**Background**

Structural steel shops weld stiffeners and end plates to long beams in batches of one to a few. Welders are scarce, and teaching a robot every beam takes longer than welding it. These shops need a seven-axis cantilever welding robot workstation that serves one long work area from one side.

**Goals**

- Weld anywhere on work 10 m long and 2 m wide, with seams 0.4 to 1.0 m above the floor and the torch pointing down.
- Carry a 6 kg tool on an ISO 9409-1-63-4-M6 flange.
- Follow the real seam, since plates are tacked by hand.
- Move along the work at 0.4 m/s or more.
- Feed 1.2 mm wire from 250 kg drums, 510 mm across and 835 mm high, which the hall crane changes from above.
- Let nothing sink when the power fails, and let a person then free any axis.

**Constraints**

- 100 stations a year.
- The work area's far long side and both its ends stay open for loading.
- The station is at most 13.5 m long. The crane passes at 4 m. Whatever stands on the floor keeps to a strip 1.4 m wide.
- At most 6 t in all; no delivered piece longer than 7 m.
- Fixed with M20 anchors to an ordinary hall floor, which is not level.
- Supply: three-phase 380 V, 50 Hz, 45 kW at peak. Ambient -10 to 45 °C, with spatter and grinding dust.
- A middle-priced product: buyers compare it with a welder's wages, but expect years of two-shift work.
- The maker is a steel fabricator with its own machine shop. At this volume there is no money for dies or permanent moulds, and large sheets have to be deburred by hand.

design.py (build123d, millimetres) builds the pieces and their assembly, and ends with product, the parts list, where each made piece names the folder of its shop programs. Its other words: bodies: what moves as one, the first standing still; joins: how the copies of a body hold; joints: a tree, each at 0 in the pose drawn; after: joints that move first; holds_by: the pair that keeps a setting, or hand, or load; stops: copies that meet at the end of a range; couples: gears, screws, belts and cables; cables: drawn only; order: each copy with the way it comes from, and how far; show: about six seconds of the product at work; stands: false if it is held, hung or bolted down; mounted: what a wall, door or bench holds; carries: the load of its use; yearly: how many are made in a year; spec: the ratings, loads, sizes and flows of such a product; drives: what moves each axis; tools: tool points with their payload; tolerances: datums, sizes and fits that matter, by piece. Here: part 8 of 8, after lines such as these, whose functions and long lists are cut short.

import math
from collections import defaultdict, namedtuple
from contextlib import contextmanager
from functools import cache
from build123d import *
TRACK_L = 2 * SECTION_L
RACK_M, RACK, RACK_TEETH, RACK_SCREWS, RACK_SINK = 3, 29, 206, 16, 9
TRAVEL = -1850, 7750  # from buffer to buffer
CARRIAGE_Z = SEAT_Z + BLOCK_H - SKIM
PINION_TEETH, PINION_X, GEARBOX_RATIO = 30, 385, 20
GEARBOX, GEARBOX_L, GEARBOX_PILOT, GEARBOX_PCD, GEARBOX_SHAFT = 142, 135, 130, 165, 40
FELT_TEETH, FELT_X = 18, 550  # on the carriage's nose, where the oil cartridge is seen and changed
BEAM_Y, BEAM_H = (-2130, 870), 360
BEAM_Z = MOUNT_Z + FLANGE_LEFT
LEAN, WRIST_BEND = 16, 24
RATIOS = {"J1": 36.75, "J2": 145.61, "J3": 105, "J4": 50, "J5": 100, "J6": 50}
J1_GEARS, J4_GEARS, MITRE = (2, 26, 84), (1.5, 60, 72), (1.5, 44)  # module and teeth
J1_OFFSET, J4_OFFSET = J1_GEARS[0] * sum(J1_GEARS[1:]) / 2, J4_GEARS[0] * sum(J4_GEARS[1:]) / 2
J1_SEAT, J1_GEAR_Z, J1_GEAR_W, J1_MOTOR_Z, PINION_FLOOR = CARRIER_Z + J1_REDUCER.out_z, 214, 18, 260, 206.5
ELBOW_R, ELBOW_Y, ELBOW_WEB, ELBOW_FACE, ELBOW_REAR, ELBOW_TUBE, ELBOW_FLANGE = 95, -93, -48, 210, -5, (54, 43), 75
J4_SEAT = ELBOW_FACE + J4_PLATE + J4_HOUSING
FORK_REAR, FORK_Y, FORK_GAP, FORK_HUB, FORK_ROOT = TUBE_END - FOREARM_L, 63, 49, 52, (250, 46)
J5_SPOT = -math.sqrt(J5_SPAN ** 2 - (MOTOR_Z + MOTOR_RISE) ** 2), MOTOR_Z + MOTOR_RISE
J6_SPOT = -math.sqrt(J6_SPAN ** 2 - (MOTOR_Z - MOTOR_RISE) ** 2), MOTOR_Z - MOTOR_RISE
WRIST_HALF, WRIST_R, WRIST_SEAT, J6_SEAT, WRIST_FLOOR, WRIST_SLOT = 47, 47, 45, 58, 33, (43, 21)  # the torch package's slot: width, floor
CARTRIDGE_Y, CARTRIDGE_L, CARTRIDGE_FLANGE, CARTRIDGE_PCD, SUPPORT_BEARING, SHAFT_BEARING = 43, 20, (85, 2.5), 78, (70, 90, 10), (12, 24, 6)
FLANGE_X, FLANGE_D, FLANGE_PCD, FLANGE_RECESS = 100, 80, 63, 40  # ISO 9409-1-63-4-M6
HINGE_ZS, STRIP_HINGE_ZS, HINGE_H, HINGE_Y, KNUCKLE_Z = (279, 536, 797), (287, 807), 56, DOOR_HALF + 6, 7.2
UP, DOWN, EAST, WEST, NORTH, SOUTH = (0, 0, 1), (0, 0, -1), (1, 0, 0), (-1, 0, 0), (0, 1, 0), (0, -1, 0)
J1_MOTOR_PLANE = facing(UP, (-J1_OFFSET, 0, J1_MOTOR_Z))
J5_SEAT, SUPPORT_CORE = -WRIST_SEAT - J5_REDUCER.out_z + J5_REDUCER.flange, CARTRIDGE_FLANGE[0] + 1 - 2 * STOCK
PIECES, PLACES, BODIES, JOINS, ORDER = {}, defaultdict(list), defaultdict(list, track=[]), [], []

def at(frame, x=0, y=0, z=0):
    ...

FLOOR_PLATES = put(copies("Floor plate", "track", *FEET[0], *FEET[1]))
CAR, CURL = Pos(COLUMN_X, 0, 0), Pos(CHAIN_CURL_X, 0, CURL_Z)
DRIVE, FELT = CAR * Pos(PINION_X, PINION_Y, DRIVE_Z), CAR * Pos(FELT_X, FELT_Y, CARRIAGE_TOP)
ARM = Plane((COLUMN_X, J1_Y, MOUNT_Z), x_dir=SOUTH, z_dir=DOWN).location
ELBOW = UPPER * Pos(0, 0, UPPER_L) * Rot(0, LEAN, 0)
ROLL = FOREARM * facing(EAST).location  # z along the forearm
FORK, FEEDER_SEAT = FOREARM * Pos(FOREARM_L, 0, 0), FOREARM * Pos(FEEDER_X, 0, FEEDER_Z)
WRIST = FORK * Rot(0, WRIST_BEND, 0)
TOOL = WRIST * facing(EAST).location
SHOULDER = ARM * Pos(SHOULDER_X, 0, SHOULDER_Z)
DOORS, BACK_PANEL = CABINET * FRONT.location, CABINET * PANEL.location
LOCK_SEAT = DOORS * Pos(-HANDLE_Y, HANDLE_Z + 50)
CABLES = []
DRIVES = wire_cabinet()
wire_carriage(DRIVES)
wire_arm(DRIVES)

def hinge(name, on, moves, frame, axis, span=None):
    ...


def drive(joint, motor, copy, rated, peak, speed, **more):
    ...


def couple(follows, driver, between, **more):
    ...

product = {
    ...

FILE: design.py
    "joints": [
        {"name": "track", "type": "slide", "on": "track", "moves": "carriage", "at": at(CAR, 0, 0, CARRIAGE_Z), "axis": EAST, "range": TRAVEL},  # the controller stops short of the dogs
        hinge("J1", "carriage", "turret", ARM * Pos(0, 0, J1_SEAT), UP, [-165, 165]),
        hinge("J2", "turret", "upper arm", SHOULDER, NORTH, [LEAN - 80, LEAN + 145]),
        hinge("J3", "upper arm", "elbow", ELBOW, NORTH, [-145 - LEAN, 75 - LEAN]),
        hinge("J4", "elbow", "forearm", ROLL * Pos(0, 0, J4_SEAT), UP, [-190, 190]),
        hinge("J5", "forearm", "wrist", FORK, NORTH, [-130 - WRIST_BEND, 130 - WRIST_BEND]),  # the controller's model of the tool keeps the sensor off the fork, where J6 turns it that way
        hinge("J6", "wrist", "tool", TOOL * Pos(0, 0, J6_SEAT), UP, [-220, 220]),
        {**hinge("door", "carriage", "door", DOORS * Pos(HINGE_Y, HINGE_ZS[1], KNUCKLE_Z), NORTH, [0, 180]), "after": {"door lock": 90}, "holds_by": "hand"},
        {**hinge("door lock", "door", "door lock", LOCK_SEAT, UP), "holds_by": ["Door handle-1", "Lock body-1"]},
        hinge("track pinion", "carriage", "track pinion", DRIVE, UP),
        hinge("track rotor", "carriage", "track rotor", DRIVE * Pos(0, 0, GEARBOX_L), UP),
        hinge("felt pinion", "carriage", "felt pinion", FELT, UP),
        hinge("J1 centre", "turret", "J1 centre", ARM * Pos(0, 0, J1_GEAR_Z), UP),
        hinge("J1 rotor", "turret", "J1 rotor", ARM * J1_MOTOR_PLANE.location, UP),
        hinge("J2 rotor", "turret", "J2 rotor", SHOULDER, NORTH),
        hinge("J3 rotor", "elbow", "J3 rotor", ELBOW, NORTH),
        hinge("J4 input", "elbow", "J4 input", ROLL * Pos(0, 0, J4_SEAT), UP),
        hinge("J4 rotor", "elbow", "J4 rotor", ROLL * Pos(0, -J4_OFFSET, ELBOW_FACE), UP),
        hinge("J5 input", "forearm", "J5 input", FORK * Pos(0, J5_SEAT, 0), NORTH),
        hinge("J5 rotor", "forearm", "J5 rotor", FORK * Pos(J5_SPOT[0], -FORK_Y, J5_SPOT[1]), NORTH),
        hinge("J6 input", "wrist", "J6 input", TOOL * Pos(0, 0, J6_SEAT), UP),
        hinge("bevel shaft", "wrist", "bevel shaft", WRIST * Pos(0, CARTRIDGE_Y, 0), NORTH),
        hinge("J6 rotor", "forearm", "J6 rotor", FORK * Pos(J6_SPOT[0], FORK_Y, J6_SPOT[1]), NORTH),
    ],
    "stops": [{"joint": "track", "at": end, "between": [f"Striker-{k + 1}", f"Track buffer-{k + 1}"]} for k, end in enumerate(TRAVEL)],
    "couples": [
        couple("track pinion", "track", ["Track pinion", "Rack-2"], ratio=360 / (math.pi * RACK_M * PINION_TEETH)),
        couple("felt pinion", "track", ["Felt pinion", "Rack-2"], ratio=360 / (math.pi * RACK_M * FELT_TEETH)),
        couple("track rotor", "track pinion", ["Track gearbox input", "Track gearbox output"], ratio=GEARBOX_RATIO, unit=True),
        couple("J1 centre", "J1", ["J1 centre gear", "J1 reducer carrier"], ratio=-RATIOS["J1"], unit=True),
        couple("J1 rotor", "J1 centre", ["J1 pinion", "J1 centre gear"], ratio=-J1_GEARS[2] / J1_GEARS[1]),
        couple("J2 rotor", "J2", ["J2 input gear", "J2 reducer output"], ratio=RATIOS["J2"], unit=True),
        couple("J3 rotor", "J3", ["J3 input gear", "J3 reducer output"], ratio=-RATIOS["J3"], unit=True),
        couple("J4 input", "J4", ["J4 reducer input", "J4 reducer output"], ratio=-RATIOS["J4"], unit=True),
        couple("J4 rotor", "J4 input", ["J4 pinion", "J4 gear"], ratio=-J4_GEARS[2] / J4_GEARS[1]),
        couple("J5 input", "J5", ["J5 reducer input", "J5 reducer output"], ratio=-RATIOS["J5"], unit=True),
        couple("J5 rotor", "J5 input", ["Timing pulley-2", "Timing pulley-1"], belt="J5 belt-1"),
        couple("J6 input", "J6", ["J6 reducer input", "J6 reducer output"], ratio=-RATIOS["J6"], unit=True),
        couple("bevel shaft", "J6 input", ["Driving mitre gear", "Hollow mitre gear"], ratio=-1),
        couple("J6 rotor", "bevel shaft", ["Timing pulley-4", "Timing pulley-3"], belt="J6 belt-1"),  # the shaft rides in the wrist, so this belt also runs when J5 bends
    ],
    "drives": [drive("track", "Track", 1, 4000, 12000, 500), drive("J1", "J1", 1, 600, 1800, 203), drive("J2", "J2", 1, 1180, 3000, 203), drive("J3", "J3", 1, 400, 1000, 214),
               drive("J4", "J4", 1, 76, 216, 392), drive("J5", "Wrist", 1, 24, 54, 276), drive("J6", "Wrist", 2, 16, 34, 630, **{"with": "J5"})],
    "tools": [{"on": "Tool flange-1", "at": at(TOOL, 0, 0, FLANGE_X), "payload_kg": 6}],

    # Rails
    #   380 V three-phase, 68 A: hall, three 12 mm single cores of 25 mm2 (chain cable, 90 C, 100 A at 45 C; the chain bends them at 10 diameters),
    #     80 A main breaker with its knob on the door. From it, each behind a breaker of its own: the power source
    #     (50 A, 18 mm cable); the 24 V supply (4 A); and the drives (25 A, 12 mm cables of 4 mm2), through the 36 A mains filter and two 32 A contactors in series to the
    #     mains terminals. Each large drive has its own 12 mm feed from these; the three small ones share an 8 mm lead (1.5 mm2) behind the 10 A branch breaker.
    #   540 V link: joins the four large drives (9 mm), and the first of them switches the braking resistor on the cabinet's far wall, whose thermal switch drops both contactors; the small drives have resistors of their own.
    #   Earth: a 10 mm core of 16 mm2 in the chain to the earth bar. From it a lead each to the cabinet, both doors, the carriage and the 24 V supply, and one of 10 mm2 (7 mm) each
    #     to the power source and to the earth studs of the filter and all seven drives; motors and resistor by the earth cores of their cables, from their drive's stud. The bed has its own from the hall.
    #     The weld return (two 15 mm cores of 50 mm2, bent at 8 diameters) runs in the chain, so that no weld current crosses a bearing.
    #   24 V, 20 A: power supply, 8 mm to the fused control terminals. Safety controller 5.5 A (brakes 4.5, behind the brake board's 6.3 A fuse; contactor coils 0.5) and 1 A for air valve and cleaner;
    #     the drives' control side 4 A (5 mm), so that bus and encoders stay alive in a stop; PC 2.5 A; two fans 1 A (4 mm); switch and IO module 0.5 A.
    #   24 V, 1 A from the brake release box's own battery (8 mm, brake board J9): with its key turned, its button frees the one brake that is selected, with the mains off or a stop latched.
    #   5 V, 0.3 A from each drive to its encoder. 3.6 V keeps the turn counts: one battery box feeds the arm's six encoders through the battery board,
    #     and one in the cabinet the track's (3 mm, into its encoder plug).
    # Motors, each with brake and encoder: one power cable with the brake's pair, and one encoder cable
    #   track 3 kW: large drive 1, 30 A peak; 12 and 7 mm cables under the deck and the column's sole; brake board J2
    #   J1 2 kW, J2 3 kW, J3 1.5 kW: large drives 2 to 4, 30 A peak; 9 and 6 mm cables; brake board J3 to J5
    #   J4 750 W, J5 and J6 200 W: small drives, 9 A peak; 8 and 5 mm cables; brake board J6 to J8
    #   The arm's twelve cables rise in the column and run in the beam to the harness connector and the battery board's latching plugs in the base, and go on through
    #   a clamp under the beam's top and down J1's tube; those of J3 to J6 lie in the upper arm's channel, and those of J5 and J6 in J4's liner.
    #   J1's loom, the weld cable and the hoses too, is PUR robot grade for 360 degrees of torsion a metre each way. It is wrapped in rubber strip where it is clamped,
    #   and hangs untied and greased, with 10 mm of slack, from there to the turret.
    # Safety controller, each input on two pulsed channels
    #   in: stop button (6 mm), the hall's guard (7 mm), limit switch (5 mm), the pendant's stop, mode and enabling switches and a light curtain (bay sockets 1 and 2, 5 mm),
    #     reset button (4 mm, acts on release), the resistor's thermal switch (6 mm), the air valve's spool, and both contactors' mirror contacts in series (4 mm).
    #     A stop stays latched until reset, and a welded contact bars the reset.
    #   out: safe torque off of all seven drives (5 mm), each contactor's coil (4 mm), the brake board's supply (7 mm, J1), the arc's release (4 mm),
    #     the supply of the IO module's outputs (4 mm) and the air valve (5 mm): any stop, or the main switch, leaves the torch cleaner dead and vented.
    #     Off a limit dog the carriage moves only in teach mode, with the enabling switch held.
    # Other inputs and outputs
    #   EtherCAT, 5 mm: PC, IO module, safety controller, drives. IO module: start button (4 mm), bay sockets 3 to 5 (5 mm), torch cleaner (7 mm; its air 8 mm, through the air valve).
    #   Network switch, five ports: PC, pendant, bay socket 6, the hall (8 mm), and the seam sensor by way of the power source. PC: service sockets (4 mm), power source by CAN (6 mm).
    #   Power source to feeder, side by side: weld cable 18 mm (95 mm2), gas and water out and back 8 mm each, feeder motor with encoder and collision switch 8 mm, seam sensor 6 mm.
    #   Feeder to torch: 26 mm package with water-cooled power lead, wire liner, gas, water, collision switch and sensor cores; 5 mm from the mount to the sensor.
    #   Wire: 8 mm low-friction conduit from the drum, through column, beam and J1, and in two clamps along the upper arm to the feeder. Shielding gas: 10 mm to the power source.
    "cables": CABLES,
    "order": ORDER,
    "show": [{"move": {"J1": -25, "J2": 18, "J3": -34, "J4": 15, "J5": -80, "J6": -112}, "seconds": 1.5},
             {"move": {"track": 900}, "seconds": 2, "steady": True},
             {"move": {"J1": 10, "J2": 10, "J3": -28, "J4": -15, "J6": 112}, "seconds": 1.5},
             {"move": {"track": 0, "J1": 0, "J2": 0, "J3": 0, "J4": 0, "J5": 0, "J6": 0}, "seconds": 1.8}],
    "carries": [{"on": ["Tool flange-1"], "newtons": 60}],
    "tolerances": {"together": [["Column sole", "Column plinth"], ["Beam flange", "Column head"], ["Bed end plate", "Bed end plate"]]},
    "stands": False,
    "mounted": FLOOR_PLATES,
    "spec": {"grams": 5000000, "size": [TRACK_L, None, BEAM_Z + BEAM_H], "volts": 380, "watts": 45000, "celsius": [-10, 45], "mates": [["Tool flange-1", "PCD 63"]]},
}
